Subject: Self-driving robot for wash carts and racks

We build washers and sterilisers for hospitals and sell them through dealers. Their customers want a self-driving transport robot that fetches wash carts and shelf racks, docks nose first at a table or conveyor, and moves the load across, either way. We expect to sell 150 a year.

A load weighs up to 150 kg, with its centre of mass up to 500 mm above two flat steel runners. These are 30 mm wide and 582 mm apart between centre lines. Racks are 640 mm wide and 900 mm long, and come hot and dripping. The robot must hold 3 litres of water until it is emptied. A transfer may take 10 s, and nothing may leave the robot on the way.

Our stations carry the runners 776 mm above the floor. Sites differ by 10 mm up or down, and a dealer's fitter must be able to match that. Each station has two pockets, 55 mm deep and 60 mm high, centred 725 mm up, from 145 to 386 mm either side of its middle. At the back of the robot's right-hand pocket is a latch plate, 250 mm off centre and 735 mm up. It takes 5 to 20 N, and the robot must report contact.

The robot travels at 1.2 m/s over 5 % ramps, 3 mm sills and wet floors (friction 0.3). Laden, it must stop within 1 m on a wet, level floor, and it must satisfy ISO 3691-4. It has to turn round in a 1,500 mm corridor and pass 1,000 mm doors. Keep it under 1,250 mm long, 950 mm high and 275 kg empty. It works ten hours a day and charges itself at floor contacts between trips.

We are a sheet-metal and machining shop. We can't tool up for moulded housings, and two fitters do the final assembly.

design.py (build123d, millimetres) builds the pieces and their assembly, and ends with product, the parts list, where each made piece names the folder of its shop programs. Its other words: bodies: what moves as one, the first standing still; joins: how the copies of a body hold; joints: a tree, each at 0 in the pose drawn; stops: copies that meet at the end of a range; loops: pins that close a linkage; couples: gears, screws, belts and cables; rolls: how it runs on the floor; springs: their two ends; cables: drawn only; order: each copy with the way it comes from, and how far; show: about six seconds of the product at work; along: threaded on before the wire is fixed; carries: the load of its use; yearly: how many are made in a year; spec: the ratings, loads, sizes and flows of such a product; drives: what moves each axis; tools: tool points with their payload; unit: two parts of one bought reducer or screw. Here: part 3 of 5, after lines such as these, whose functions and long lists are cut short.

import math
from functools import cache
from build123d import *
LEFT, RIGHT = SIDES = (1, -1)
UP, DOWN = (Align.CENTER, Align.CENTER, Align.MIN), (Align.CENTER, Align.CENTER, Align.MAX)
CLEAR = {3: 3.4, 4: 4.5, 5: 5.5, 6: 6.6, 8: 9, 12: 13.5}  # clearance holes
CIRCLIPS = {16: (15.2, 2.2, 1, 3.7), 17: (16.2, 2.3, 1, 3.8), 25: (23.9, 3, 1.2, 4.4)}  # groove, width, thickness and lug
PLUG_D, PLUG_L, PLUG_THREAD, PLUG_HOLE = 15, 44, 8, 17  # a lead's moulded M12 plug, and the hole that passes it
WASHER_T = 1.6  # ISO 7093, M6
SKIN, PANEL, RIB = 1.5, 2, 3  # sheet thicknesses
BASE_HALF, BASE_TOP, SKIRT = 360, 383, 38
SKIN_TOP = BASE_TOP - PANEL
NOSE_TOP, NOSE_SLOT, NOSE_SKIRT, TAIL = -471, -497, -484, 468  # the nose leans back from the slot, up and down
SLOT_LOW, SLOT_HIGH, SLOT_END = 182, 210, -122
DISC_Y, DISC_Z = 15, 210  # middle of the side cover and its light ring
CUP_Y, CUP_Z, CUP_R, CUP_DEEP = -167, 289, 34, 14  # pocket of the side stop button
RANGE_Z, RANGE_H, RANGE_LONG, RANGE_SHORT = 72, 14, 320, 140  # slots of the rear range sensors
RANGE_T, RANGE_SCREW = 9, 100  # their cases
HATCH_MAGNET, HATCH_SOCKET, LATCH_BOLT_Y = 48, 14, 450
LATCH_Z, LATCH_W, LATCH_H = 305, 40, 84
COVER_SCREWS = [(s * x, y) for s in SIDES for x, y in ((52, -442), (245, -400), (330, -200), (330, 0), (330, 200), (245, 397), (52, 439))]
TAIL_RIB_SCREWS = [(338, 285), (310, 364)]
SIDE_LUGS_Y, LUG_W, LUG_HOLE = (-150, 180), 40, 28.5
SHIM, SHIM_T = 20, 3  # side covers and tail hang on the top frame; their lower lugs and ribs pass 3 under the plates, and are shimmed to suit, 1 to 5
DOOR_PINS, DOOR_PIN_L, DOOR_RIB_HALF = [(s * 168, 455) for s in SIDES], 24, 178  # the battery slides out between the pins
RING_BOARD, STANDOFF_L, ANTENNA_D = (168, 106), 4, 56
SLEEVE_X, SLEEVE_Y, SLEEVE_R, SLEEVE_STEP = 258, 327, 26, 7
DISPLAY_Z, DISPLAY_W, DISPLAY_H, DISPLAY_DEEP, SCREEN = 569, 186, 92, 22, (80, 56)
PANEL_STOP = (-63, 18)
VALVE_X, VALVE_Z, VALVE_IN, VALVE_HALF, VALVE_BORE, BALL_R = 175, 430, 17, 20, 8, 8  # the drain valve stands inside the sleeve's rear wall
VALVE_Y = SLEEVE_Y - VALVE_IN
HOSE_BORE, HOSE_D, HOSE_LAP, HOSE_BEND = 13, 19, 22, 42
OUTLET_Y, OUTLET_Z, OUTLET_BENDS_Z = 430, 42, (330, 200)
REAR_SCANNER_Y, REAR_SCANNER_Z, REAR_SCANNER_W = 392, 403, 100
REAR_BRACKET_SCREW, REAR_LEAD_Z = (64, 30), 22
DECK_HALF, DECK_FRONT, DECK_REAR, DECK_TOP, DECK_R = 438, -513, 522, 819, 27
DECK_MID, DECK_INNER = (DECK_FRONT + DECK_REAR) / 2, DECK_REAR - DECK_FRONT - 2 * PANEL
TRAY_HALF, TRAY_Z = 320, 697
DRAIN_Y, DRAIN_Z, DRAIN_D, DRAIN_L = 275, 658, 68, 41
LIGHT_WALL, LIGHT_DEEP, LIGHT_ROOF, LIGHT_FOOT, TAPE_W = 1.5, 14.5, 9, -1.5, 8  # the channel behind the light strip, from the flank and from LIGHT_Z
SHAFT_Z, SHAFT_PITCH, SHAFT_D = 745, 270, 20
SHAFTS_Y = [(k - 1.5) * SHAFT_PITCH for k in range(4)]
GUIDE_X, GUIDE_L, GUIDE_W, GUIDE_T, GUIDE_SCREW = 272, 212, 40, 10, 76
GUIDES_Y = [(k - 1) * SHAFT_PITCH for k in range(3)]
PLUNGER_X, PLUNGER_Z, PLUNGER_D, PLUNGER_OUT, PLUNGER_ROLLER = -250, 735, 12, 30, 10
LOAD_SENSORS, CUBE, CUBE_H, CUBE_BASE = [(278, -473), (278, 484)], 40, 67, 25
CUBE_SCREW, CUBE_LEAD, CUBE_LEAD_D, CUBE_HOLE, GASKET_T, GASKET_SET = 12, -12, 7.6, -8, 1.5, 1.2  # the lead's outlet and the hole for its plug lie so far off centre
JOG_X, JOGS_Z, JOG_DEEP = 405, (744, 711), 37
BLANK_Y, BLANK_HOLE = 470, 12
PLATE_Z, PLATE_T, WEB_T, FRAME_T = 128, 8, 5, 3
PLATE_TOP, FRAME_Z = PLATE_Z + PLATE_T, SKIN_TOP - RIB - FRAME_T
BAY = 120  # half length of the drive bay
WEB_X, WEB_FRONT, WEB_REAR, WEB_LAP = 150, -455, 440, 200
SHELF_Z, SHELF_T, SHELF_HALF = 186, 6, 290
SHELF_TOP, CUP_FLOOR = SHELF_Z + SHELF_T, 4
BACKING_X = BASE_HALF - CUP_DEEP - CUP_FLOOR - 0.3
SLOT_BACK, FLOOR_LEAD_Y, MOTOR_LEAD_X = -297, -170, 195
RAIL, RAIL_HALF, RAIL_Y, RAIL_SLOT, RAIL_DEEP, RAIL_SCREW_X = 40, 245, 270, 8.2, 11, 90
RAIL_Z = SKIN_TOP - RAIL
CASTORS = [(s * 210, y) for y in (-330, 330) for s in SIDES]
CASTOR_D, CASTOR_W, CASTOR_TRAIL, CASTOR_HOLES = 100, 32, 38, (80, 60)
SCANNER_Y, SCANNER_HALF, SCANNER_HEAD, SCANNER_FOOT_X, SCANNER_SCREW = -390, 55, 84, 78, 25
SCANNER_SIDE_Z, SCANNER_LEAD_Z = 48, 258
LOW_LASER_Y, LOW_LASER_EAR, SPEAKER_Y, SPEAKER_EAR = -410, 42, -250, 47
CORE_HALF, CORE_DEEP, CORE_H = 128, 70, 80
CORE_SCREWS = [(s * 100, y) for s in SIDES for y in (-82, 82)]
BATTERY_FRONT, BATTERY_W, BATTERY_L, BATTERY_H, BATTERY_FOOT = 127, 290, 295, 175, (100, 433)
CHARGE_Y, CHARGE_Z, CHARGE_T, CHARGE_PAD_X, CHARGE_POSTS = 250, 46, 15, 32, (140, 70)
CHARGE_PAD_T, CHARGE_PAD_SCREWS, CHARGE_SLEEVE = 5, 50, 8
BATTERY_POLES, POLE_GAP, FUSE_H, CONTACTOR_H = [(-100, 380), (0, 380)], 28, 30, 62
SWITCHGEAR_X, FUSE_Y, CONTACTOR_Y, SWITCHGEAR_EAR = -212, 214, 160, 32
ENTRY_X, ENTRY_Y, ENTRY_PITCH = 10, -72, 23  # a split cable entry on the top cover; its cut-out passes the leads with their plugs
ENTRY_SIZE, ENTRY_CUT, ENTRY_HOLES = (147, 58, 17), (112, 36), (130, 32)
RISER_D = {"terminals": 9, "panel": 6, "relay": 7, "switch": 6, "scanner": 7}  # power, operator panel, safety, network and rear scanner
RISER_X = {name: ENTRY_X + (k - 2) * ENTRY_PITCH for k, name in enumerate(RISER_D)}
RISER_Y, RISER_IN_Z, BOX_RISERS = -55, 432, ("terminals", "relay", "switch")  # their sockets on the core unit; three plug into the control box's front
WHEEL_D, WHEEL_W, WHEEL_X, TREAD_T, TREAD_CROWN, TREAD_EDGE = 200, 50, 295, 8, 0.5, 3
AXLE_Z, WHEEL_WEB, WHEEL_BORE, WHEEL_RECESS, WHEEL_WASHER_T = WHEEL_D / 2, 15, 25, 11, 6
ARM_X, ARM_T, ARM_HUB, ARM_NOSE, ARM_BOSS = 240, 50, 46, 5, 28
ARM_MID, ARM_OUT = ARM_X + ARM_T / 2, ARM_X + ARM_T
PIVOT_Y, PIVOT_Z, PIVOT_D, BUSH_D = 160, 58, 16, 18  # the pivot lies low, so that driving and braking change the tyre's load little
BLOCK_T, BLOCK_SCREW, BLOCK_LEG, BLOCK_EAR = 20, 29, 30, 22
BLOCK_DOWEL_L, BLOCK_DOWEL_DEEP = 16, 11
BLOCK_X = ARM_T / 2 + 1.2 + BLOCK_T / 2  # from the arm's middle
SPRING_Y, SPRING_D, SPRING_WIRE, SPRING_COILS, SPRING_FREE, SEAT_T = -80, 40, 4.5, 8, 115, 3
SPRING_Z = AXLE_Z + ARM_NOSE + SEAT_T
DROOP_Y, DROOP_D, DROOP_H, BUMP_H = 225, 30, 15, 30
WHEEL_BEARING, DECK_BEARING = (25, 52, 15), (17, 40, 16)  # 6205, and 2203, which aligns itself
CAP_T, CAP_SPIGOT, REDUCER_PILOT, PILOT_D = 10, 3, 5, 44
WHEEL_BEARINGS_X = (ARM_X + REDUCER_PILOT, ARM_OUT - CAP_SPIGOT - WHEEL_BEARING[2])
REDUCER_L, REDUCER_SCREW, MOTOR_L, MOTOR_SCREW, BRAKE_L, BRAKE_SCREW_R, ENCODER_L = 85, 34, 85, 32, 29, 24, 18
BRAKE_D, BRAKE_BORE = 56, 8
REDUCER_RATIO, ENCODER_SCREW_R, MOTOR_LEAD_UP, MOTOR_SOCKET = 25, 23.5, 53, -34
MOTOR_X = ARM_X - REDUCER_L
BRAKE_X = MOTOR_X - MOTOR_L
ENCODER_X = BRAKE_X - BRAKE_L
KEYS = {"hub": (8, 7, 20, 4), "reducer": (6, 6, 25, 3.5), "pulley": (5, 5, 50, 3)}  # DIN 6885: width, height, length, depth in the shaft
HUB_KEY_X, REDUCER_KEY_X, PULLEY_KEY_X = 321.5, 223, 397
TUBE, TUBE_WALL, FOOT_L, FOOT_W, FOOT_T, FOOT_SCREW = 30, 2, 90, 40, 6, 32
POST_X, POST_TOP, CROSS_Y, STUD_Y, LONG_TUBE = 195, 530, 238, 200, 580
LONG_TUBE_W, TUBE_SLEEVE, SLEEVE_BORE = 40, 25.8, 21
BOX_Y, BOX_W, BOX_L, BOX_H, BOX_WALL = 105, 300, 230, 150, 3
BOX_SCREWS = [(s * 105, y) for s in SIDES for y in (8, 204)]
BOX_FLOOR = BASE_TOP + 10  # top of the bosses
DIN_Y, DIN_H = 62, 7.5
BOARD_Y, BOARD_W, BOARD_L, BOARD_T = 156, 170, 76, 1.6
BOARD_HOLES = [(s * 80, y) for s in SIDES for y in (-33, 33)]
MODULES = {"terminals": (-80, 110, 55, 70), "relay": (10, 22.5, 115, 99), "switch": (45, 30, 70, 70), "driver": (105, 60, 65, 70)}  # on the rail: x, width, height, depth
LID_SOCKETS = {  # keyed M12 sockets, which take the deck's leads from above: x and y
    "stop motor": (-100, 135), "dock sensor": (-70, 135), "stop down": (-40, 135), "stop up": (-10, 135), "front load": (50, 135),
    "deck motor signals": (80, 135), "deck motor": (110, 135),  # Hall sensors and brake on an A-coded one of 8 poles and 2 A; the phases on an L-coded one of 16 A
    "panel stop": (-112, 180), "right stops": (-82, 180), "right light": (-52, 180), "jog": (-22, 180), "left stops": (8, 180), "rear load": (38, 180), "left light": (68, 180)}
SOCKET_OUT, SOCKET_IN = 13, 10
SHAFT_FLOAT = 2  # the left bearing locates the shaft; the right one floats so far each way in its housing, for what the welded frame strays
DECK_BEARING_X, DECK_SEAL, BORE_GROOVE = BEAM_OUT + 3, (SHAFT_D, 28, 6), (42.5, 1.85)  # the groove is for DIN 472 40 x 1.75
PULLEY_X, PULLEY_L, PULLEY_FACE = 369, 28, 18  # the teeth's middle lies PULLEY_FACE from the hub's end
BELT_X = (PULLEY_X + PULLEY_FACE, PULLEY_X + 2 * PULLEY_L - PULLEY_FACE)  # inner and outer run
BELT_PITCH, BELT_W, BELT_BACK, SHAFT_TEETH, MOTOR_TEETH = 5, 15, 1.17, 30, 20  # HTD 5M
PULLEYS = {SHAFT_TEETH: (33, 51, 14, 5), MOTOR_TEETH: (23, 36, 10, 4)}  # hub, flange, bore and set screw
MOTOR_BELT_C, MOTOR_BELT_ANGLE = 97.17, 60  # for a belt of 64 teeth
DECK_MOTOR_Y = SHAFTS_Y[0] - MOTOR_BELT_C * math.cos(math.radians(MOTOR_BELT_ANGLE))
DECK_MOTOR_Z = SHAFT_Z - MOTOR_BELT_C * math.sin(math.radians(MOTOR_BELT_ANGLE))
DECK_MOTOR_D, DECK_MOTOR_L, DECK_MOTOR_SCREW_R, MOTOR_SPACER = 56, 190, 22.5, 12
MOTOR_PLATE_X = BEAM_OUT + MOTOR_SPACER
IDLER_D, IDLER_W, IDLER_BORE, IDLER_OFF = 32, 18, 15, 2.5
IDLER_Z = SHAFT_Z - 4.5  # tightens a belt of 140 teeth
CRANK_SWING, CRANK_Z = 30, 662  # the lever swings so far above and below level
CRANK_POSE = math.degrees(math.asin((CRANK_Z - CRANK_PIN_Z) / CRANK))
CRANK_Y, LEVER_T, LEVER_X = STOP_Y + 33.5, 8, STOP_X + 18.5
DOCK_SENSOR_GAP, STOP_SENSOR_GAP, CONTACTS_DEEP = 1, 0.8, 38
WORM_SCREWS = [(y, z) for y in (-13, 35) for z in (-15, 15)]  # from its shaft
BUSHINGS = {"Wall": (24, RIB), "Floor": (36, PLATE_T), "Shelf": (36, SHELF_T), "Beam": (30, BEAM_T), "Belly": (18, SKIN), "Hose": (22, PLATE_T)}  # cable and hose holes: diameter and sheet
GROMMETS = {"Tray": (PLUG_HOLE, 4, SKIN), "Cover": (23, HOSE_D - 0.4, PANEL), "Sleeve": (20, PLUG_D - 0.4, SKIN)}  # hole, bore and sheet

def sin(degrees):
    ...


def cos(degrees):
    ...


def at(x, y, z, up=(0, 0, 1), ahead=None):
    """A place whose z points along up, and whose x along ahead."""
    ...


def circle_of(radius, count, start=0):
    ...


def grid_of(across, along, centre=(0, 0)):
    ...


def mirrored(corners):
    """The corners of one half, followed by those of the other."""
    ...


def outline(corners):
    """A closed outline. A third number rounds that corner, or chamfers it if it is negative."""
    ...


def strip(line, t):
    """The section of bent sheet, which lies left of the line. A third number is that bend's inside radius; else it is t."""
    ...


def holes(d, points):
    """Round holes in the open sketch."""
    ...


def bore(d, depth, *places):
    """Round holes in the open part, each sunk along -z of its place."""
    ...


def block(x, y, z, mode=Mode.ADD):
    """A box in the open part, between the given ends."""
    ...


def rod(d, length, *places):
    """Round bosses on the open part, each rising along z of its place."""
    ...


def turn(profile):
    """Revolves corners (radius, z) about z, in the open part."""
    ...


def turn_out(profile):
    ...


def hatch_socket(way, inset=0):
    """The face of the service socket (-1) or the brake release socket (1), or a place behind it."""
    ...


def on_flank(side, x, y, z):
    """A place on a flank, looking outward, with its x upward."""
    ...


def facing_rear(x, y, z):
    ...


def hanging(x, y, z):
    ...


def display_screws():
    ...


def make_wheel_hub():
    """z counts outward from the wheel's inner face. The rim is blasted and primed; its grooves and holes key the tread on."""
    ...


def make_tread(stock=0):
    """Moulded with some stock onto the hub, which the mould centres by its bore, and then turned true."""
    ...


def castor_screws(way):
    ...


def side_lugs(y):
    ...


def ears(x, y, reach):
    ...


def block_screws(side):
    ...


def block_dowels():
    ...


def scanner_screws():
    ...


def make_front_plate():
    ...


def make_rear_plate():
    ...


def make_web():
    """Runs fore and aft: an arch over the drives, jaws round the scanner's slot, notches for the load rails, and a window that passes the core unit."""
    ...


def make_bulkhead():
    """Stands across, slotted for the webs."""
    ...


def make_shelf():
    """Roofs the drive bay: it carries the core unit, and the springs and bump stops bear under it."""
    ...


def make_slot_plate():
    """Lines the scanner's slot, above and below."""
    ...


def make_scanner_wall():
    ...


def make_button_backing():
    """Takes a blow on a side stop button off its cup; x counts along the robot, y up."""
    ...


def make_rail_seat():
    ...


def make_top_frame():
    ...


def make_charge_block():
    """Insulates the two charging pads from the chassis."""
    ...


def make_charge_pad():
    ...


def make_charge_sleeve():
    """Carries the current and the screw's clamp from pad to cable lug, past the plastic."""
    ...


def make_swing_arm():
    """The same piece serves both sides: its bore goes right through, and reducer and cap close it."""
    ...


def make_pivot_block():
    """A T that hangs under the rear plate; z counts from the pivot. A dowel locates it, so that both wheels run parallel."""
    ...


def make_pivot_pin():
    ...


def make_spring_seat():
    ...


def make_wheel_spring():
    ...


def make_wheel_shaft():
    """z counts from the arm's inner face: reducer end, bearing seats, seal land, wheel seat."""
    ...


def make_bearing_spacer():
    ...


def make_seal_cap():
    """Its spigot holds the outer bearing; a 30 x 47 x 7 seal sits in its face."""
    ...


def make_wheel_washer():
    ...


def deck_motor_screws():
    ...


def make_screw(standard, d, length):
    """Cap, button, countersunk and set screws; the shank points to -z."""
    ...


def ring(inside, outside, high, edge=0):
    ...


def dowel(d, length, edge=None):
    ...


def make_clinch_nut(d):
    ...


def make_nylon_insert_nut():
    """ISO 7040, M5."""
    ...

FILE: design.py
def make_shaft_circlip(d):
    """DIN 471, as it sits in its groove."""
    groove, width, t, lug = CIRCLIPS[d]
    r, across = groove / 2, 0.19 * d
    with BuildPart() as clip:
        with BuildSketch():
            with Locations((0, 0.2 * width)):
                Circle(r + 0.8 * width)
            with Locations(*ears(0, -0.6 * r, across)):
                Rectangle(0.2 * d, r + lug, align=(Align.CENTER, Align.MAX))
            Circle(r + lug, mode=Mode.INTERSECT)
            holes(groove, [(0, 0)])
            Rectangle(0.18 * d, d, align=(Align.CENTER, Align.MAX), mode=Mode.SUBTRACT)
            holes(0.1 * d, ears(0, -math.sqrt((r + lug / 2) ** 2 - across**2), across))
        extrude(amount=t)
    return clip.part


def make_bore_circlip():
    """DIN 472, 40 x 1.75."""
    r = BORE_GROOVE[0] / 2
    with BuildPart() as clip:
        with BuildSketch():
            Circle(r)
            holes(36.2, [(0, -0.8)])
            with Locations(*ears(0, -17.4, 6.1)):
                Circle(2.9)
                Circle(1.25, mode=Mode.SUBTRACT)
            Rectangle(7, r + 1, align=(Align.CENTER, Align.MAX), mode=Mode.SUBTRACT)
            Circle(r, mode=Mode.INTERSECT)
        extrude(amount=1.75)
    return clip.part


def make_key(name):
    width, high, length, _ = KEYS[name]
    with BuildPart() as key:
        with BuildSketch():
            SlotOverall(length, width)
        extrude(amount=high)
    return key.part


def bearing_rings(size):
    """The inner and the outer ring of a sealed ball bearing."""
    inside, outside, width = size
    parting = inside + 0.32 * (outside - inside)
    return ring(inside, parting, width, 0.3), ring(parting + 0.1, outside, width, 0.3)


def idler_rings():
    return ring(IDLER_BORE, 21, IDLER_W, 0.3), ring(21.1, IDLER_D, IDLER_W - 1, 0.3)


def make_lip_seal(inside, outside, width):
    r, rim = inside / 2, outside / 2
    with BuildPart() as seal:
        turn([(r + 0.6, 0), (rim, 0), (rim, width), (rim - 1.2, width), (rim - 1.2, 1.5), (r + 1.8, 1.5), (r + 1.6, width - 1), (r, width - 2)])
    return seal.part


def make_bush():
    """16 x 18 x 17, flanged."""
    with BuildPart() as bush:
        turn([(PIVOT_D / 2 + 0.02, -16), (BUSH_D / 2, -16, -0.4), (BUSH_D / 2, 0), (12, 0), (12, 1), (PIVOT_D / 2 + 0.02, 1)])
    return bush.part


def make_rubber_stop(d, high, thread, stud):
    with BuildPart() as stop:
        turn([(0, -stud), (thread / 2, -stud, -0.5), (thread / 2, 0), (d / 2, 0), (d / 2, high, 3), (0, high)])
    return stop.part


def make_grommet(place):
    """Its rim lies on z = 0; it closes on a cable or hose."""
    hole, inside, sheet = GROMMETS[place]
    r, lip = hole / 2, inside / 2
    with BuildPart() as grommet:
        turn([(lip, 1.8, 0.4), (r + 2, 1.8, 0.7), (r + 2, 0, 0.7), (r, 0), (r, -sheet), (r + 1, -sheet), (r, -sheet - 2.5), (lip, -sheet - 2.5, 0.4)])
    return grommet.part


def make_blanking_plug():
    r = BLANK_HOLE / 2
    with BuildPart() as plug:
        turn([(0, 1.5), (r + 1.8, 1.5, 1), (r + 1.8, 0), (r, 0), (r, -SKIN), (r + 1, -SKIN), (r - 1, -SKIN - 4), (r - 2, -SKIN - 4), (r - 2, 0), (0, 0)])
    return plug.part


def hose_ends():
    """Both ends of the drain hose, and the upper end of the outlet hose."""
    return Vector(0, DRAIN_Y, DRAIN_Z - DRAIN_L + HOSE_LAP), *[Vector(VALVE_X, VALVE_Y, VALVE_Z + way * VALVE_HALF) for way in SIDES]


def hose(*corners):
    """Starts downward, and is bent round at each corner."""
    with BuildPart() as piece:
        with BuildLine() as path:
            FilletPolyline(*corners, radius=HOSE_BEND)
        with BuildSketch(Plane(corners[0])):
            Circle(HOSE_D / 2)
            holes(HOSE_BORE, [(0, 0)])
        sweep(path=path.line)
    return piece.part


def make_drain_hose():
    """It falls all the way from the drain to the valve."""
    (top, foot, _), straight = hose_ends(), Vector(0, 0, HOSE_LAP + 32)
    return hose(top, top - straight, foot + straight, foot)


def make_outlet_hose():
    """In one length from the valve through the base's left rear corner; its open end looks down on a floor gully or a flat pan."""
    high, low = OUTLET_BENDS_Z
    return hose(hose_ends()[2], (VALVE_X, VALVE_Y, high), (VALVE_X, OUTLET_Y, low), (VALVE_X, OUTLET_Y, OUTLET_Z))


def make_hose_clip():
    with BuildPart() as clip:
        turn([(HOSE_D / 2 - 0.3, -4.5), (HOSE_D / 2 + 0.4, -4.5), (HOSE_D / 2 + 0.4, 4.5), (HOSE_D / 2 - 0.3, 4.5)])
        rod(9, 20, at(-10, -HOSE_D / 2 - 4.3, 0, (1, 0, 0)))  # the worm and its housing
    return clip.part


def make_bushing(place):
    """Its rim lies on z = 0, and its four fingers catch under the sheet."""
    hole, sheet = BUSHINGS[place]
    r = hole / 2
    with BuildPart() as bushing:
        turn([(r - 1.2, 1.5, 0.8), (r + 1.5, 1.5, 0.5), (r + 1.5, 0), (r - 0.05, 0), (r - 0.05, -sheet), (r + 0.4, -sheet), (r - 0.4, -sheet - 3), (r - 1.2, -sheet - 3)])
        with PolarLocations(0, 2, angular_range=180):
            Box(2 * hole, 2, sheet + 3, align=DOWN, mode=Mode.SUBTRACT)
    return bushing.part


def make_tube_plug():
    with BuildPart() as plug:
        for inset, r, length, mode in ((0, 2 * TUBE_WALL, 4, Mode.ADD), (TUBE_WALL, TUBE_WALL, -13, Mode.ADD), (TUBE_WALL + 2, 0.5, -13, Mode.SUBTRACT)):
            with BuildSketch():
                RectangleRounded(LONG_TUBE_W - 2 * inset, TUBE - 2 * inset, r)
            extrude(amount=length, mode=mode)
    return plug.part


def make_cable_entry():
    """A frame in two halves, drawn shut, with a slit grommet for each lead. It is closed round the leads once they are plugged in."""
    length, width, high = ENTRY_SIZE
    with BuildPart() as frame:
        with BuildSketch():
            RectangleRounded(length, width, 5)
            holes(CLEAR[5], grid_of(*ENTRY_HOLES))
            for name, d in RISER_D.items():
                holes(d, [(RISER_X[name] - ENTRY_X, 0)])
        extrude(amount=high)
        block((-length / 2, length / 2), (10, 10.5), (high - 1, high), Mode.SUBTRACT)  # where the halves meet
    return frame.part


def make_scanner_plug():
    """A straight M12 plug on the rear scanner's lead; z points from the nut's mouth along the lead."""
    with BuildPart() as plug:
        turn([(6, 0), (PLUG_D / 2, 0, -0.5), (PLUG_D / 2, PLUG_L - 14), (5, PLUG_L), (0, PLUG_L), (0, PLUG_THREAD), (6, PLUG_THREAD)])
    return plug.part


def make_pulley(teeth):
    """HTD 5M for a 15 mm belt; the larger one has a keyway."""
    tip, (hub, flange, hole, screw) = pitch_radius(teeth) - 0.65, PULLEYS[teeth]
    groove = ((tip, -1.7), (tip - 2.1, -1), (tip - 2.1, 1), (tip, 1.7))
    with BuildPart() as pulley:
        rod(hub, 8)
        rod(flange, 1.5, (0, 0, 8), (0, 0, PULLEY_L - 1.5))
        extrude(Plane.XY.offset(9.5) * outline([(u * x - v * y, u * y + v * x) for x, y in circle_of(1, teeth) for u, v in groove]), PULLEY_L - 11)
        turn_out([(0, 0), (hole / 2 + 0.4, 0), (hole / 2, 0.4), (hole / 2, PULLEY_L), (0, PULLEY_L)])
        if teeth == SHAFT_TEETH:
            block((0, hole / 2 + 2.3), (-2.5, 2.5), (0, PULLEY_L), Mode.SUBTRACT)
        bore(screw, hub / 2, at(0, hub / 2, 4, (0, 1, 0)))
    return pulley.part


def make_belt(*wheels):
    """An HTD 5M belt that runs clockwise round wheels, given as (x, pitch radius) or (x, pitch radius, y). An idler on its back has a negative radius."""
    wheels = [(Vector(x, *y or [0]), r) for x, r, *y in wheels]
    pairs = list(zip(wheels, wheels[1:] + wheels[:1]))
    normals = [math.atan2((b - a).Y, (b - a).X) + math.acos((ra - rb) / (b - a).length) for (a, ra), (b, rb) in pairs]

    def loop(out):
        """The arcs and strands that lie so far out from the pitch line."""
        on = lambda centre, r, angle: centre + Vector(math.cos(angle), math.sin(angle)) * (r + out)
        for (wheel, following), before, after in zip(pairs, normals[-1:] + normals, normals):
            wrap = (before - after) % math.copysign(math.tau, wheel[1])
            yield Edge.make_three_point_arc(*[on(*wheel, before - wrap * part) for part in (0, 0.5, 1)])
            yield Edge.make_line(on(*wheel, after), on(*following, after))

    edges, inside, start = list(loop(0)), [], -wheels[0][1] * ((normals[-1] - math.pi) % math.tau)  # a tooth lies at the first wheel's far side
    tooth = ((-1.55, -0.57), (-0.9, -2.55), (0.9, -2.55), (1.55, -0.57))
    for edge in edges:
        near = range(math.floor(start / BELT_PITCH), math.ceil((start + edge.length) / BELT_PITCH) + 1)
        places = [(u, out) for k in near for s, out in tooth if 0 <= (u := (k * BELT_PITCH + s - start) / edge.length) < 1]
        inside += [tuple(edge @ u + Vector(0, 0, out).cross(edge % u))[:2] for u, out in places]
        start += edge.length
    with BuildPart() as belt:
        with BuildSketch():
            add(Face(Wire(list(loop(BELT_BACK)))))
            add(outline(inside), mode=Mode.SUBTRACT)
        extrude(amount=BELT_W / 2, both=True)
    return belt.part


def pitch_radius(teeth):
    return teeth * BELT_PITCH / math.tau


def make_shaft_belt():
    r = pitch_radius(SHAFT_TEETH)
    return make_belt((0, r), (SHAFT_PITCH, r), (SHAFT_PITCH / 2, -IDLER_D / 2 - BELT_BACK, IDLER_Z - SHAFT_Z))


def make_motor_belt():
    return make_belt((0, pitch_radius(MOTOR_TEETH)), (MOTOR_BELT_C, pitch_radius(SHAFT_TEETH)))


def make_castor_plate():
    with BuildPart() as plate:
        with BuildSketch():
            RectangleRounded(CASTOR_HOLES[0] + 20, CASTOR_HOLES[1] + 25, 7.5)
            holes(CLEAR[8], grid_of(*CASTOR_HOLES))
        extrude(amount=-3)
        turn([(0, -3), (23, -3), (29, -7.5), (6, -7.5), (6, -15.7), (9, -15.7), (6, -18.7), (0, -18.7)])  # upper race and king pin
    return plate.part


def make_castor_fork():
    """Its wheel trails toward +y."""
    axle, leg = CASTOR_D / 2 - PLATE_Z, CASTOR_W / 2 + 6
    with BuildPart() as fork:
        extrude(Plane.XZ * strip(mirrored([(leg + 2.5, -PLATE_Z), (leg + 2.5, -13, 4)]), 2.5), CASTOR_D, both=True)
        extrude(Plane.YZ * outline([(-30, -13), (30, -13), (CASTOR_TRAIL + 17, axle - 13, 12), (CASTOR_TRAIL - 10, axle - 13, 12), (-30, -23)]), CASTOR_D, both=True,
                mode=Mode.INTERSECT)
        turn([(0, -13), (30, -13), (29, -7.6), (0, -7.6)])  # lower race
        bore(12.2, 20, (0, 0, 0))
        rod(10, 2 * leg + 18, on_flank(RIGHT, -leg - 9, CASTOR_TRAIL, axle))
        rod(17, 6.5, *[on_flank(s, leg + 2.5, CASTOR_TRAIL, axle) for s in SIDES])
    return fork.part


def make_castor_wheel():
    r, w = CASTOR_D / 2, CASTOR_W / 2
    half = [(5.1, w + 5.8), (11, w + 5.8), (11, 7), (33, 7), (38, w), (r, w, 5)]
    with BuildPart() as wheel:
        turn(half + [(u, -z, *rest) for u, z, *rest in half[::-1]])
    return wheel.part


# ---------------------------------------------------------------- motors, gearing, brakes and encoders, bought


def square_flange(size, z0, z1):
    with BuildSketch(Plane.XY.offset(z0)) as sketch:
        RectangleRounded(size, size, 8)
    extrude(sketch.sketch, z1 - z0)


def make_reducer_housing():
    """z points to the wheel, from the flange's face. The pilot is the inner bearing's shoulder."""
    with BuildPart() as housing:
        turn([(0, -REDUCER_L), (40, -REDUCER_L), (40, 0), (WHEEL_BEARING[1] / 2 - 0.02, 0), (WHEEL_BEARING[1] / 2 - 0.02, REDUCER_PILOT, -0.5), (0, REDUCER_PILOT)])
        square_flange(90, -10, 0)
        square_flange(80, -REDUCER_L, 10 - REDUCER_L)
        turn_out([(0, REDUCER_PILOT), (PILOT_D / 2, REDUCER_PILOT), (PILOT_D / 2, -12), (30, -12), (30, -72), (PILOT_D / 2, -72), (PILOT_D / 2, -REDUCER_L), (0, -REDUCER_L)])
        bore(6, 10, *[(x, y, 0) for x, y in grid_of(2 * REDUCER_SCREW, 2 * REDUCER_SCREW)])
        bore(5, 10, *[hanging(x, y, -REDUCER_L) for x, y in grid_of(2 * MOTOR_SCREW, 2 * MOTOR_SCREW)])
    return housing.part


def make_reducer_output():
    """The planet carrier, with a hollow keyed shaft."""
    with BuildPart() as output:
        turn([(0, -50), (29.9, -50), (29.9, -12.1), (PILOT_D / 2 - 0.05, -12.1), (PILOT_D / 2 - 0.05, 0), (10, 0, -0.5), (10, -34), (0, -34)])
        block((0, 12.8), (-3, 3), (-34, 0), Mode.SUBTRACT)
    return output.part


def make_reducer_input():
    """The sun gear's clamping hub."""
    with BuildPart() as hub:
        turn([(0, -50.1), (29.9, -50.1), (29.9, -71.9), (PILOT_D / 2 - 0.05, -71.9), (PILOT_D / 2 - 0.05, 3 - REDUCER_L), (7, 3 - REDUCER_L, -0.5), (7, -54), (0, -54)])
        block((0, 9.3), (-2.5, 2.5), (3 - REDUCER_L, -54), Mode.SUBTRACT)
    return hub.part


def make_motor_case():
    """z points to the reducer, from the flange's face; the socket for power and Hall sensors lies on top."""
    with BuildPart() as case:
        turn([(0, -MOTOR_L), (38, -MOTOR_L, -1), (38, 0), (PILOT_D / 2 - 0.02, 0), (PILOT_D / 2 - 0.02, 2), (0, 2)])
        square_flange(80, -8, 0)
        block((36, MOTOR_LEAD_UP + 9), (-13, 13), (-62, MOTOR_SOCKET))
        turn_out([(0, 2), (7.05, 2), (7.05, -10), (20, -10), (20, -75), (BRAKE_BORE / 2 + 0.05, -75), (BRAKE_BORE / 2 + 0.05, -MOTOR_L), (0, -MOTOR_L)])
        bore(CLEAR[5], 8, *[(x, y, 0) for x, y in grid_of(2 * MOTOR_SCREW, 2 * MOTOR_SCREW)])
        bore(3, 8, *[hanging(x, y, -MOTOR_L) for x, y in circle_of(BRAKE_SCREW_R, 3)])
    return case.part


def make_motor_rotor():
    """Both shaft ends are keyed."""
    end = -MOTOR_L - BRAKE_L - ENCODER_L + 4
    with BuildPart() as rotor:
        turn([(0, end), (BRAKE_BORE / 2, end, -0.5), (BRAKE_BORE / 2, -74.9), (19.6, -74.9), (19.6, -10.1), (7, -10.1), (7, 30, -0.5), (0, 30)])
        block((0, 9), (-2.5, 2.5), (6, 28))
        block((0, BRAKE_BORE / 2 + 0.8), (-1, 1), (-MOTOR_L - 9, -MOTOR_L - 1))
    return rotor.part


def make_brake_body():
    """z points away from the motor, whose end shield is the counter face."""
    with BuildPart() as body:
        turn([(21, 0), (BRAKE_D / 2, 0), (BRAKE_D / 2, BRAKE_L, -0.5), (7.1, BRAKE_L), (7.1, 5.1), (21, 5.1)])
        bore(3.2, BRAKE_L, *[(x, y, BRAKE_L) for x, y in circle_of(BRAKE_SCREW_R, 3)])
        bore(3, 6, *[(x, y, BRAKE_L) for x, y in circle_of(ENCODER_SCREW_R, 2, 90)])
    return body.part


def make_brake_disc():
    with BuildPart() as disc:
        turn([(BRAKE_BORE / 2, 0.05), (20.5, 0.05), (20.5, 5), (7, 5), (7, 10), (BRAKE_BORE / 2, 10)])
        block((0, BRAKE_BORE / 2 + 1), (-1, 1), (0, 10), Mode.SUBTRACT)
    return disc.part


def make_encoder_housing():
    with BuildPart() as housing:
        with BuildSketch():
            SlotCenterToCenter(2 * ENCODER_SCREW_R, 8, rotation=90)
        extrude(amount=2)
        turn([(0, 0), (20, 0), (20, ENCODER_L, -1), (0, ENCODER_L), (0, ENCODER_L - 2), (17, ENCODER_L - 2), (17, 2), (0, 2)])
        bore(BRAKE_BORE + 1, 2, (0, 0, 2))
        bore(CLEAR[3], 2, *[(x, y, 2) for x, y in circle_of(ENCODER_SCREW_R, 2, 90)])
    return housing.part


def make_encoder_disc():
    with BuildPart() as disc:
        turn([(BRAKE_BORE / 2, 2.2), (8, 2.2), (8, 9), (16.8, 9), (16.8, 10), (8, 10), (8, ENCODER_L - 2.2), (BRAKE_BORE / 2, ENCODER_L - 2.2)])
    return disc.part


def make_deck_motor_case():
    """Gearbox, motor and holding brake in line; z points out of its face."""
    r = DECK_MOTOR_D / 2
    with BuildPart() as case:
        turn([(0, -DECK_MOTOR_L), (r - 2, -DECK_MOTOR_L, -2), (r - 2, -150), (r, -150), (r, -64), (r - 1, -64), (r - 1, -62), (r, -62), (r, 0), (13, 0), (13, 2), (5.05, 2),
              (5.05, -10), (15, -10), (15, -40), (0, -40)])
        bore(5, 10, *[(x, y, 0) for x, y in deck_motor_screws()])
    return case.part


def make_deck_motor_shaft():
    end = PULLEY_X + PULLEY_L - 2 - MOTOR_PLATE_X
    with BuildPart() as shaft:
        turn([(0, -39.9), (14.9, -39.9), (14.9, -10.1), (5, -10.1), (5, end, -0.5), (0, end)])
        block((-5, 5), (4.5, 5), (8, end), Mode.SUBTRACT)
    return shaft.part


def make_worm_case():
    """Gearbox 58 x 40 x 33 with its motor toward -x; the shaft stands out along z."""
    with BuildPart() as case:
        block((-40, 18), (-20, 20), (-33, 0))
        fillet(case.edges().filter_by(Axis.Z), 3)
        rod(13, 1)
        rod(31.5, 52, at(-40, 0, -16.5, (-1, 0, 0)))
        turn_out([(0, 1), (4.05, 1), (4.05, -6), (12, -6), (12, -26), (0, -26)])
        bore(4, 6, *[(-y, z, 0) for y, z in WORM_SCREWS])
    return case.part


def make_worm_shaft():
    with BuildPart() as shaft:
        turn([(0, -25.9), (11.9, -25.9), (11.9, -6.1), (4, -6.1), (4, 15, -0.4), (0, 15)])
        block((-4, -3), (-4, 4), (3, 15), Mode.SUBTRACT)
    return shaft.part


# ---------------------------------------------------------------- electric units, bought


def core_ports():
    """The core unit's sockets: the mouth of each, and the way it looks."""
    low, side, end, top = SHELF_TOP, CORE_HALF + 8, CORE_DEEP + 8, SHELF_TOP + CORE_H + 8
    ports = {"scanner": ((0, -end, SCANNER_LEAD_Z), (0, -1, 0)), "low laser": ((-10, -end, low + 38), (0, -1, 0)), "speaker": ((10, -end, low + 38), (0, -1, 0)),
             "range": ((0, end, low + 28), (0, 1, 0)), "plus": ((-side, -45, low + 62), (-1, 0, 0)), "minus": ((0, 40, top), (0, 0, 1)),
             "coil": ((-100, -20, top), (0, 0, 1)), "logic": ((-100, 20, top), (0, 0, 1)), "service": ((100, -20, top), (0, 0, 1)),
             "release": ((100, 20, top), (0, 0, 1)), "charge feed": ((-60, 45, top), (0, 0, 1))}
    ports |= {("riser", name): ((x, RISER_Y, top), (0, 0, 1)) for name, x in RISER_X.items()}
    for s in SIDES:
        ports |= {("motor", s): ((s * side, 0, low + 46), (s, 0, 0)), ("light", s): ((s * side, 32, low + 68), (s, 0, 0)), ("antenna", s): ((s * side, 54, low + 46), (s, 0, 0)),
                  ("button", s): ((s * 74, -end, low + 64), (0, -1, 0)), ("brake", s): ((s * 50, end, low + 28), (0, 1, 0)), ("encoder", s): ((s * 27, end, low + 28), (0, 1, 0)),
                  ("charge", s): ((s * 74, end, low + 50), (0, 1, 0)), ("range", s): ((s * 12, end, low + 52), (0, 1, 0))}
    return ports


def make_core_unit():
    """Navigation computer, gyroscope, two motor amplifiers and safety logic in one finned case."""
    low = SHELF_TOP
    with BuildPart() as core:
        block((-CORE_HALF + 14, CORE_HALF - 14), (-CORE_DEEP - 19, CORE_DEEP + 19), (0, 3))
        block((-CORE_HALF, CORE_HALF), (-CORE_DEEP, CORE_DEEP), (0, CORE_H))
        with Locations((0, -5, CORE_H)), GridLocations(12, 0, 13, 1):
            Box(3, 56, 14, align=UP)
        rod(16, 8, *[at(*(Vector(mouth) - Vector(way) * 8 - Vector(0, 0, low)), way) for mouth, way in core_ports().values()])
        bore(CLEAR[5], 3, *[(x, y, 3) for x, y in CORE_SCREWS])
    return core.part


def make_battery():
    """y counts from its front face; both plugs lie on top, within reach of the door."""
    foot = BATTERY_FOOT[1] - BATTERY_FRONT
    with BuildPart() as battery:
        block((-BATTERY_W / 2, BATTERY_W / 2), (0, BATTERY_L), (0, BATTERY_H))
        fillet(battery.edges().filter_by(Axis.Z), 10)
        block((-BATTERY_FOOT[0] - 14, BATTERY_FOOT[0] + 14), (BATTERY_L, foot + 9), (0, 4))
        block((-60, 60), (BATTERY_L, BATTERY_L + 16), (70, 95))  # handle
        for x, y in BATTERY_POLES:
            block((x - 12, x + 12), (y - BATTERY_FRONT - 12, y - BATTERY_FRONT + 12), (BATTERY_H, BATTERY_H + 20))
        bore(CLEAR[6], 4, *[(x, y, 4) for x, y in ears(0, foot, BATTERY_FOOT[0])])
    return battery.part


def eared_unit(width, length, high, ear):
    """A cased unit that stands on z = 0, with a screw ear at each side."""
    with BuildPart() as unit:
        with BuildSketch():
            RectangleRounded(width, length, 5)
        extrude(amount=high)
        with BuildSketch():
            SlotCenterToCenter(2 * ear, 14)
            holes(CLEAR[5], ears(0, 0, ear))
        extrude(amount=3)
    return unit.part


def switchgear(high):
    """Fuse holder or contactor, with two stud terminals on top."""
    with BuildPart() as unit:
        add(eared_unit(50, 36, high, SWITCHGEAR_EAR))
        rod(12, 8, *[(x, y, high) for x, y in ears(0, 0, POLE_GAP / 2)])
    return unit.part


def make_low_laser():
    """Hangs under the front plate, and looks out through the low window."""
    with BuildPart() as laser:
        add(eared_unit(60, 60, 56, LOW_LASER_EAR))
        turn([(0, 56), (27, 56), (23, 86, 2), (0, 86)])
    return laser.part


def make_speaker():
    with BuildPart() as speaker:
        add(eared_unit(72, 72, 32, SPEAKER_EAR))
        turn_out([(0, 24), (10, 22), (30, 32), (0, 32)])
    return speaker.part


def make_scanner_body():
    """z counts from the upper slot plate."""
    with BuildPart() as body:
        block((-SCANNER_HALF, SCANNER_HALF), (-52, 52), (2, 88))
        fillet(body.edges().filter_by(Axis.Z).group_by(Axis.Y)[0], 16)
        rod(18, 8, at(0, 52, SCANNER_LEAD_Z - SLOT_HIGH - RIB, (0, 1, 0)))
        bore(5, 10, *[on_flank(s, SCANNER_HALF, t * SCANNER_SCREW, SCANNER_SIDE_Z) for s in SIDES for t in SIDES])
    return body.part


def make_scanner_head():
    with BuildPart() as head:
        turn([(0, 2), (SCANNER_HEAD / 2, 2), (SCANNER_HEAD / 2, -3), (SCANNER_HEAD / 2 - 7, SLOT_LOW - SLOT_HIGH - 2), (0, SLOT_LOW - SLOT_HIGH - 2)])
    return head.part


def make_rear_scanner():
    with BuildPart() as scanner:
        with BuildSketch():
            RectangleRounded(REAR_SCANNER_W, REAR_SCANNER_W, 22)
        extrude(amount=42)
        turn([(0, 42), (38, 42), (46, 72), (46, 80, 3), (0, 80)])
        rod(12, PLUG_THREAD + 2, at(0, -REAR_SCANNER_W / 2, REAR_LEAD_Z, (0, -1, 0)))  # its socket, M12 x 1
        bore(5, 9, *[hanging(x, y, 0) for x, y in ears(0, 0, 30)])
    return scanner.part


def make_range_bar(length):
    """Its face, z = 0, fits a slot of the rear skins; a corner bar's rim is bonded behind them."""
    with BuildPart() as bar:
        block((-length / 2 - 8, length / 2 + 8), (-12, 12), (-SKIN - RANGE_T, -SKIN))
        with BuildSketch():
            RectangleRounded(length - 0.6, RANGE_H - 0.6, 2)
        extrude(amount=-SKIN)
    return bar.part


def make_door_range_bar():
    with BuildPart() as bar:
        add(make_range_bar(RANGE_LONG))
        bore(4, 7, *[hanging(x, y, -SKIN - RANGE_T) for x, y in ears(0, 0, RANGE_SCREW)])
    return bar.part


def make_latch_body():
    """A flush paddle latch; its y points up."""
    with BuildPart() as latch:
        with BuildSketch():
            RectangleRounded(LATCH_W + 6, LATCH_H + 6, 5)
        extrude(amount=2)
        with BuildSketch():
            RectangleRounded(LATCH_W, LATCH_H, 3)
        extrude(amount=-25)
        block((-13, 13), (-32, 32), (0.5, 2), Mode.SUBTRACT)  # the paddle
        block((-13, 13), (-32, -14), (-10, 2), Mode.SUBTRACT)
        block((-10, 10), (20, LATCH_H / 2), (LATCH_BOLT_Y - TAIL - 3, LATCH_BOLT_Y - TAIL + 3), Mode.SUBTRACT)
    return latch.part


def make_latch_bolt():
    with BuildPart() as bolt:
        block((-10, 10), (20, SKIN_TOP - 0.5 - LATCH_Z), (LATCH_BOLT_Y - TAIL - 3, LATCH_BOLT_Y - TAIL + 3))
    return bolt.part


def make_barrel(d, length):
    """A threaded sensor or socket, with its face on z = 0 and its lead toward -z."""
    with BuildPart() as barrel:
        turn([(0, 0), (d / 2, 0, -0.5), (d / 2, 6 - length), (d / 2 - 1.5, 6 - length), (d / 2 - 1.5, -length), (0, -length)])
    return barrel.part


def make_cube_base():
    with BuildPart() as base:
        with BuildSketch():
            RectangleRounded(CUBE, CUBE, 2)
        extrude(amount=CUBE_BASE)
        rod(CUBE_LEAD_D, 6, hanging(0, CUBE_LEAD, 0))  # the lead's outlet
        bore(5, 12, *[hanging(x, y, 0) for x, y in ears(0, 0, CUBE_SCREW)])
    return base.part


def make_cube_head():
    """Its closed top face senses; a screw sits in a facet of one corner."""
    corner = at(5 - CUBE / 2, 5 - CUBE / 2, CUBE_H - 3, (-1, -1, 1), (1, -1, 0))
    with BuildPart() as head:
        block((-CUBE / 2, CUBE / 2), (-CUBE / 2, CUBE / 2), (CUBE_BASE, CUBE_H))
        chamfer(head.edges().filter_by(Axis.Z) + head.edges().group_by(Axis.Z)[-1], 1.5)
        split(bisect_by=Plane(corner), keep=Keep.BOTTOM)
        rod(6, 1.2, corner)
        bore(2.5, 1.2, corner * Pos(0, 0, 1.2))
    return head.part


def make_jog_button():
    """The head seats on z = 0; the barrel is M22 x 1."""
    with BuildPart() as body:
        turn([(0, 2.5), (8.5, 2.5, 0.3), (8.5, 1), (8.8, 1), (8.8, 2.2), (12.5, 2.2, -0.8), (12.5, 0), (11, 0), (11, -16), (10, -16), (10, -30), (0, -30)])
        with GridLocations(5.5, 0, 3, 1), Locations((0, 0, -30)):
            Box(0.5, 2.8, JOG_DEEP - 30, align=DOWN)
    return body.part


def make_contact_block(panel):
    """Two NC contacts on the ring nut of a stop button."""
    with BuildPart() as contacts:
        rod(29, 14 - panel, (0, 0, -14))
        bore(22, 13 - panel, (0, 0, -panel))
        block((-18, 18), (-14, 14), (-CONTACTS_DEEP, -14))
        for s in SIDES:
            block((s * 14, s * 18), (-10, 10), (-CONTACTS_DEEP + 3, -CONTACTS_DEEP + 13), Mode.SUBTRACT)  # terminals
    return contacts.part


def make_antenna():
    with BuildPart() as puck:
        turn([(0, 0), (ANTENNA_D / 2, 0, 1), (ANTENNA_D / 2, 4), (0, 4)])
    return puck.part


def make_led_strip():
    """Its back lies on x = 0, and its LEDs look along +x."""
    with BuildPart() as tape:
        block((0, 2), (-DECK_INNER / 2 + 8, DECK_INNER / 2 - 8), (-TAPE_W / 2, TAPE_W / 2))
    return tape.part


def make_display_case():
    """The operator panel: a screen, on and off keys, a brake release, and its own stop button."""
    with BuildPart() as case:
        with BuildSketch():
            RectangleRounded(DISPLAY_W, DISPLAY_H, 5)
            holes(CLEAR[3], display_screws())
        extrude(amount=4)
        with BuildSketch():
            RectangleRounded(DISPLAY_W - 23, DISPLAY_H - 11, 2)
        extrude(amount=-DISPLAY_DEEP)
        add(make_display_screen(), mode=Mode.SUBTRACT)
        rod(18, 3, (PANEL_STOP[0], -18, 4), (62, 22, 4), (62, -2, 4))
        rod(9, 2, (62, -24, 4))
        rod(24, 3, (*PANEL_STOP, 4))
        bore(17.8, 5, (*PANEL_STOP, 7))
    return case.part


def make_display_screen():
    with BuildPart() as screen:
        block(*[(-size / 2, size / 2) for size in SCREEN], (3, 4))
    return screen.part


def make_control_box():
    """A splash-proof case with bosses for the rail and the board, and three keyed M12 sockets in front."""
    high, floor, half = BOX_H - BOX_WALL, BOX_FLOOR - BASE_TOP, BOX_L / 2
    seats = [(x, y + BOARD_Y - BOX_Y) for x, y in BOARD_HOLES]
    with BuildPart() as box:
        with BuildSketch():
            RectangleRounded(BOX_W, BOX_L, 8)
        extrude(amount=high)
        with BuildSketch(Plane.XY.offset(BOX_WALL)):
            RectangleRounded(BOX_W - 2 * BOX_WALL, BOX_L - 2 * BOX_WALL, 5)
        extrude(amount=high, mode=Mode.SUBTRACT)
        rod(14, high, *lid_screws())
        rod(7, floor, *seats)
        rod(12, floor, *din_screws(-BOX_Y))
        sockets = [at(RISER_X[name], -half, RISER_IN_Z - BASE_TOP, (0, -1, 0)) for name in BOX_RISERS]
        rod(18, 3, *sockets)
        rod(12, SOCKET_OUT, *sockets)
        bore(4, 12, *[(x, y, high) for x, y in lid_screws()])
        bore(3, 7, *[(x, y, floor) for x, y in seats])
        bore(4, 8, *[(x, y, floor) for x, y in din_screws(-BOX_Y)])
        bore(CLEAR[5], BOX_WALL, *[(x, y - BOX_Y, BOX_WALL) for x, y in BOX_SCREWS])
    return box.part


def lid_screws():
    return grid_of(BOX_W - 18, BOX_L - 18)


def din_screws(shift=0):
    return [(x, DIN_Y + shift) for x in (-13, 67)]


def make_box_lid():
    """Its sockets come with tails, which go to board, relay and driver before it is screwed down."""
    with BuildPart() as lid:
        with BuildSketch():
            RectangleRounded(BOX_W, BOX_L, 8)
        extrude(amount=BOX_WALL)
        sockets = [(x, y - BOX_Y) for x, y in LID_SOCKETS.values()]
        rod(18, 3, *[(x, y, BOX_WALL) for x, y in sockets])
        rod(12, SOCKET_IN + BOX_WALL + SOCKET_OUT, *[(x, y, -SOCKET_IN) for x, y in sockets])
        bore(CLEAR[4], BOX_WALL, *[(x, y, BOX_WALL) for x, y in lid_screws()])
    return lid.part


def make_din_rail():
    """EN 60715, 35 x 7.5."""
    with BuildPart() as rail:
        extrude(Plane.YZ * outline(mirrored([(13.5, 0), (13.5, DIN_H - 1), (17.5, DIN_H - 1), (17.5, DIN_H), (12.5, DIN_H), (12.5, 1)])), 140, both=True)
        bore(CLEAR[4], 1, *[(x, y, 1) for x, y in din_screws(-DIN_Y)])
    return rail.part

def make_module(name):
    """A unit that clips on the rail, with a row of terminals on each shoulder."""
    _, width, high, deep = MODULES[name]
    half = [(17.5, 0), (17.5, -1), (16.9, -1), (17.9, -4), (deep / 2, -4), (deep / 2, high - 14), (deep / 2 - 10, high - 14), (deep / 2 - 10, high)]
    with BuildPart() as module:
        extrude(Plane.YZ * outline(mirrored(half)), width / 2, both=True)
        with Locations((0, 0, high - 14)), GridLocations(7.5, deep - 10, int(width // 7.5), 2):
            Cylinder(2, 5, align=DOWN, mode=Mode.SUBTRACT)
    return module.part


def make_drain_valve():
    """A ball valve between two hose barbs; its M16 x 1.5 neck passes the sleeve, whose outer face is z = 0. y points up."""
    ball, ends = Pos(0, 0, -VALVE_IN), [at(0, 0, -VALVE_IN, (0, way, 0)) for way in SIDES]
    with BuildPart() as valve:
        with BuildSketch(Plane(ends[0])):
            RegularPolygon(11, 6, major_radius=False)
        extrude(amount=VALVE_HALF, both=True)
        rod(HOSE_BORE, VALVE_HALF + HOSE_LAP, *ends)
        rod(HOSE_BORE + 1, 2, *[end * Pos(0, 0, VALVE_HALF + HOSE_LAP - 6) for end in ends])
        rod(20, VALVE_IN - SKIN, ball)
        rod(16, 7 + SKIN, (0, 0, -SKIN))
        with Locations(ball):
            Sphere(BALL_R + 0.05, mode=Mode.SUBTRACT)
        bore(6.1, VALVE_IN + 7, (0, 0, 7))
        bore(VALVE_BORE, 2 * (VALVE_HALF + HOSE_LAP), ends[0] * Pos(0, 0, VALVE_HALF + HOSE_LAP))
    return valve.part


def make_valve_ball():
    with BuildPart() as ball:
        with Locations((0, 0, -VALVE_IN)):
            Sphere(BALL_R)
        rod(6, VALVE_IN + 9, (0, 0, -VALVE_IN))
        block((-2, 2), (-2, 2), (9, 15))
        bore(VALVE_BORE, 2 * BALL_R, at(BALL_R, 0, -VALVE_IN, (1, 0, 0)))
    return ball.part


def make_valve_handle():
    """It stands clear of the valve's nut, and of the upper sleeve at its lowest."""
    with BuildPart() as handle:
        with BuildSketch(Plane.XY.offset(9)):
            SlotOverall(32, 6)
            Circle(6)
        extrude(amount=9)
        block((-2, 2), (-2, 2), (9, 15), Mode.SUBTRACT)
    return handle.part


# ---------------------------------------------------------------- the robot, put together

if __name__ == "__main__":
    cap, button, sunk, grub = [lambda d, length, standard=standard: make_screw(standard, d, length) for standard in ("ISO4762", "ISO7380", "ISO10642", "ISO4026")]
    lean = math.degrees(math.atan2(NOSE_SKIRT - NOSE_SLOT, SLOT_LOW - SKIRT))
    axles = lambda x, way=1: [at(s * x, 0, AXLE_Z, (way * s, 0, 0), (0, 0, 1)) for s in SIDES]
    pivots = lambda x: [at(s * ARM_MID + t * x, PIVOT_Y, PIVOT_Z, (t, 0, 0)) for s in SIDES for t in SIDES]
    round_axles = lambda x, way, points: [axle * Pos(u, v) for axle in axles(x, way) for u, v in points]
    discs = lambda x, way=1: [at(s * x, DISC_Y, DISC_Z, (way * s, 0, 0), (0, 0, 1)) for s in SIDES]
    round_discs = lambda x, way, points: [disc * Pos(u, v) for disc in discs(x, way) for u, v in points]
    side_buttons = [on_flank(s, BASE_HALF - CUP_DEEP, CUP_Y, CUP_Z) for s in SIDES]
    shaft_ends = lambda x: [on_flank(s, x, y, SHAFT_Z) for y in SHAFTS_Y for s in SIDES]
    journals = lambda x: [on_flank(s, x + SHAFT_FLOAT * (s == RIGHT), y, SHAFT_Z) for y in SHAFTS_Y for s in SIDES]
    on_shaft = lambda x, y, way=1: at(x, y, SHAFT_Z, (way, 0, 0))
    pulleys = [on_shaft(PULLEY_X + 2 * PULLEY_L * outer, y, 1 - 2 * outer) for y in SHAFTS_Y for outer in (0, 1) if outer or y != SHAFTS_Y[-1]]
    along_belt = lambda x: at(x, DECK_MOTOR_Y, DECK_MOTOR_Z, (1, 0, 0), (0, cos(MOTOR_BELT_ANGLE), sin(MOTOR_BELT_ANGLE)))
    idlers = list(zip((BELT_X[1], BELT_X[0], BELT_X[1]), GUIDES_Y))
    crank = lambda x: at(x, CRANK_Y, CRANK_Z, (-1, 0, 0), (0, -cos(CRANK_POSE), -sin(CRANK_POSE)))
    plunger = at(PLUNGER_X, DECK_FRONT, PLUNGER_Z, (0, -1, 0))
    studs, panel = grid_of(2 * POST_X, 2 * STUD_Y), facing_rear(0, DECK_REAR, DISPLAY_Z)
    stud_seats = [at(x, y, z, (0, 0, way)) for z, way in ((POST_TOP + TUBE, 1), (POST_TOP, -1)) for x, y in studs]
    scanner_z, lug_x = SLOT_HIGH + RIB, BASE_HALF - SKIN - LUG_HOLE
    shim_z, tail_screws = PLATE_Z - SHIM_T, [(s * x, y) for s in SIDES for x, y in TAIL_RIB_SCREWS]
    lug_screws = [screw for y in SIDE_LUGS_Y for screw in side_lugs(y)]
    rear_bracket = lambda y, way: [at(s * REAR_BRACKET_SCREW[0], y, REAR_SCANNER_Z + REAR_BRACKET_SCREW[1], (0, way, 0)) for s in SIDES]
    (wheel_inner, wheel_outer), (deck_inner, deck_outer), (idler_inner, idler_outer) = bearing_rings(WHEEL_BEARING), bearing_rings(DECK_BEARING), idler_rings()
    penny_washer, pad_screws = ring(6.4, 18, WASHER_T), grid_of(2 * CHARGE_PAD_X, CHARGE_PAD_SCREWS, (0, CHARGE_Y))
    cubes, jogs = [(x, y, TRAY_Z + GASKET_SET) for x, y in LOAD_SENSORS], [facing_rear(JOG_X, DECK_REAR, z) for z in JOGS_Z]
    hatch_sockets, valve = [hatch_socket(way) for way in (-1, 1)], facing_rear(VALVE_X, SLEEVE_Y, VALVE_Z)
    guide_screws = [(s * GUIDE_X, y + t * GUIDE_SCREW) for s in SIDES for y in GUIDES_Y for t in SIDES]

    def each(piece, places):
        return [(place if isinstance(place, Location) else Pos(*place)) * piece for place in places]

    assembly = Compound(children=[
        Pos(0, 0, PLATE_Z) * make_rear_plate(),  # Rear plate-1
        Pos(0, 0, PLATE_Z) * make_front_plate(),  # Front plate-1
        *each(make_bulkhead(), [(0, way * (BAY + WEB_T / 2)) for way in SIDES]),  # Bulkhead
        Pos(0, 0, SHELF_Z) * make_shelf(),  # Shelf-1
        *each(make_web(), [(s * WEB_X, 0) for s in SIDES]),  # Web
        *each(make_slot_plate(), [(0, 0, SLOT_LOW - RIB), (0, 0, SLOT_HIGH)]),  # Slot plate
        at(0, SLOT_BACK + RIB, 0, (0, -1, 0)) * make_scanner_wall(),  # Scanner wall-1
        *each(make_rail_seat(), [(0, way * RAIL_Y, RAIL_Z - PLATE_T) for way in SIDES]),  # Rail seat
        Pos(0, 0, FRAME_Z) * make_top_frame(),  # Top frame-1
        *each(make_button_backing(), [at(x, 0, 0, (1, 0, 0)) for x in (BACKING_X - RIB, -BACKING_X)]),  # Button backing
        *each(make_clinch_nut(6), [hanging(x, y, FRAME_Z) for x, y in COVER_SCREWS]),  # Frame nut
        *each(make_clinch_nut(5), [hanging(x, y, SLOT_HIGH) for x, y in scanner_screws()]),  # Scanner nut
        *each(dowel(6, DOOR_PIN_L), [(x, y, PLATE_Z) for x, y in DOOR_PINS]),  # Door pin
        *each(dowel(6, BLOCK_DOWEL_L), [(x, y, PLATE_TOP - BLOCK_DOWEL_L) for x, y in block_dowels()]),  # Pivot dowel
        Pos(VALVE_X, OUTLET_Y, PLATE_TOP) * make_bushing("Hose"),  # Hose bushing-1
        facing_rear(0, SLOT_BACK + RIB, SCANNER_LEAD_Z) * make_bushing("Wall"),  # Wall bushing-1
        Pos(0, FLOOR_LEAD_Y, PLATE_TOP) * make_bushing("Floor"),  # Floor bushing-1
        *each(make_bushing("Shelf"), [(x, y, SHELF_TOP) for x, y in ears(0, 0, MOTOR_LEAD_X)]),  # Shelf bushing

        *each(make_swing_arm(), [(s * ARM_MID, 0, AXLE_Z) for s in SIDES]),  # Swing arm
        *each(make_bush(), pivots(ARM_T / 2)),  # Pivot bush
        *each(make_pivot_block(), [place.position for place in pivots(BLOCK_X)]),  # Pivot block
        *each(make_pivot_pin(), [on_flank(s, ARM_MID, PIVOT_Y, PIVOT_Z) for s in SIDES]),  # Pivot pin
        *each(make_shaft_circlip(PIVOT_D), pivots(BLOCK_X + BLOCK_T / 2)),  # Pivot circlip
        *each(cap(8, 30), [hanging(x, y, PLATE_Z - BLOCK_EAR) for s in SIDES for x, y in block_screws(s)]),  # Pivot block screw
        *each(make_spring_seat(), [(s * ARM_MID, SPRING_Y, AXLE_Z + ARM_NOSE) for s in SIDES] + [hanging(s * ARM_MID, SPRING_Y, SHELF_Z) for s in SIDES]),  # Spring seat
        *each(cap(6, 16), [(s * ARM_MID, SPRING_Y, AXLE_Z + ARM_NOSE + 6) for s in SIDES]),  # Lower seat screw
        *each(cap(6, 12), [hanging(s * ARM_MID, SPRING_Y, SHELF_Z - 6) for s in SIDES]),  # Upper seat screw
        *each(make_wheel_spring(), [(s * ARM_MID, SPRING_Y, SPRING_Z) for s in SIDES]),  # Wheel spring
        *each(make_rubber_stop(25, BUMP_H, 6, 6), [hanging(s * ARM_MID, 0, SHELF_Z) for s in SIDES]),  # Bump stop
        *each(make_rubber_stop(DROOP_D, DROOP_H, 8, 8), [hanging(s * ARM_MID, DROOP_Y, PLATE_Z) for s in SIDES]),  # Droop stop
        *each(make_wheel_shaft(), axles(ARM_X)),  # Wheel shaft
        *each(wheel_inner, [on_flank(s, x, 0, AXLE_Z) for s in SIDES for x in WHEEL_BEARINGS_X]),  # Wheel bearing inner ring
        *each(wheel_outer, [on_flank(s, x, 0, AXLE_Z) for s in SIDES for x in WHEEL_BEARINGS_X]),  # Wheel bearing outer ring
        *each(make_bearing_spacer(), axles(WHEEL_BEARINGS_X[0] + WHEEL_BEARING[2])),  # Bearing spacer
        *each(make_shaft_circlip(WHEEL_BEARING[0]), axles(WHEEL_BEARINGS_X[0], -1)),  # Wheel circlip
        *each(make_seal_cap(), axles(ARM_OUT)),  # Seal cap
        *each(make_lip_seal(30, 47, 7), axles(ARM_OUT + CAP_T - 0.5, -1)),  # Wheel seal
        *each(cap(6, 70), round_axles(ARM_OUT + CAP_T, 1, grid_of(2 * REDUCER_SCREW, 2 * REDUCER_SCREW))),  # Reducer screw
        *each(make_key("hub"), [(s * HUB_KEY_X, 0, AXLE_Z + 12.5 - KEYS["hub"][3]) for s in SIDES]),  # Hub key
        *each(make_key("reducer"), [(s * REDUCER_KEY_X, 0, AXLE_Z + 10 - KEYS["reducer"][3]) for s in SIDES]),  # Reducer key
        *each(make_wheel_hub(), axles(WHEEL_X)),  # Wheel hub
        *each(make_tread(), axles(WHEEL_X)),  # Tread
        *each(make_wheel_washer(), axles(WHEEL_X + WHEEL_W - WHEEL_RECESS)),  # Wheel washer
        *each(cap(8, 20), axles(WHEEL_X + WHEEL_W - WHEEL_RECESS + WHEEL_WASHER_T)),  # Wheel screw
        *each(make_reducer_housing(), axles(ARM_X)),  # Reducer housing
        *each(make_reducer_output(), axles(ARM_X)),  # Reducer output
        *each(make_reducer_input(), axles(ARM_X)),  # Reducer input
        *each(make_motor_case(), axles(MOTOR_X)),  # Motor stator
        *each(make_motor_rotor(), axles(MOTOR_X)),  # Motor rotor
        *each(cap(5, 16), round_axles(MOTOR_X - 8, -1, grid_of(2 * MOTOR_SCREW, 2 * MOTOR_SCREW))),  # Motor screw
        *each(make_brake_body(), axles(BRAKE_X, -1)),  # Brake magnet
        *each(make_brake_disc(), axles(BRAKE_X, -1)),  # Brake disc
        *each(cap(3, 35), round_axles(ENCODER_X, -1, circle_of(BRAKE_SCREW_R, 3))),  # Brake screw
        *each(make_encoder_housing(), axles(ENCODER_X, -1)),  # Encoder housing
        *each(make_encoder_disc(), axles(ENCODER_X, -1)),  # Encoder disc
        *each(cap(3, 6), round_axles(ENCODER_X - 2, -1, circle_of(ENCODER_SCREW_R, 2, 90))),  # Encoder screw
        *each(make_castor_plate(), [(x, y, PLATE_Z) for x, y in CASTORS]),  # Castor plate
        *each(make_castor_fork(), [(x, y, PLATE_Z) for x, y in CASTORS]),  # Castor fork
        *each(make_castor_wheel(), [at(x, y + CASTOR_TRAIL, CASTOR_D / 2, (1, 0, 0)) for x, y in CASTORS]),  # Castor wheel
        *each(cap(8, 12), [hanging(x, y, PLATE_Z - 3) for way in SIDES for x, y in castor_screws(way)]),  # Castor screw

        Pos(0, 0, SHELF_TOP) * make_core_unit(),  # Core unit-1
        *each(cap(5, 8), [(x, y, SHELF_TOP + 3) for x, y in CORE_SCREWS]),  # Core screw
        Pos(0, BATTERY_FRONT, PLATE_TOP) * make_battery(),  # Battery-1
        *each(cap(6, 10), [(x, y, PLATE_TOP + 4) for x, y in ears(0, BATTERY_FOOT[1], BATTERY_FOOT[0])]),  # Battery screw
        Pos(SWITCHGEAR_X, FUSE_Y, PLATE_TOP) * switchgear(FUSE_H),  # Main fuse-1
        Pos(SWITCHGEAR_X, CONTACTOR_Y, PLATE_TOP) * switchgear(CONTACTOR_H),  # Contactor-1
        *each(cap(5, 8), [(*p, PLATE_TOP + 3) for y in (FUSE_Y, CONTACTOR_Y) for p in ears(SWITCHGEAR_X, y, SWITCHGEAR_EAR)]),  # Switchgear screw
        Pos(0, CHARGE_Y, CHARGE_Z) * make_charge_block(),  # Charge block-1
        *each(make_charge_pad(), [hanging(s * CHARGE_PAD_X, CHARGE_Y, CHARGE_Z) for s in SIDES]),  # Charge pad
        *each(make_charge_sleeve(), [(x, y, CHARGE_Z) for x, y in pad_screws]),  # Charge sleeve
        *each(sunk(5, 30), [hanging(x, y, CHARGE_Z - CHARGE_PAD_T) for x, y in pad_screws]),  # Charge pad screw
        *each(ring(5.3, 10, 1), [(x, y, CHARGE_Z + CHARGE_T) for x, y in pad_screws]),  # Charge pad washer
        *each(make_nylon_insert_nut(), [(x, y, CHARGE_Z + CHARGE_T + 1) for x, y in pad_screws]),  # Charge pad nut
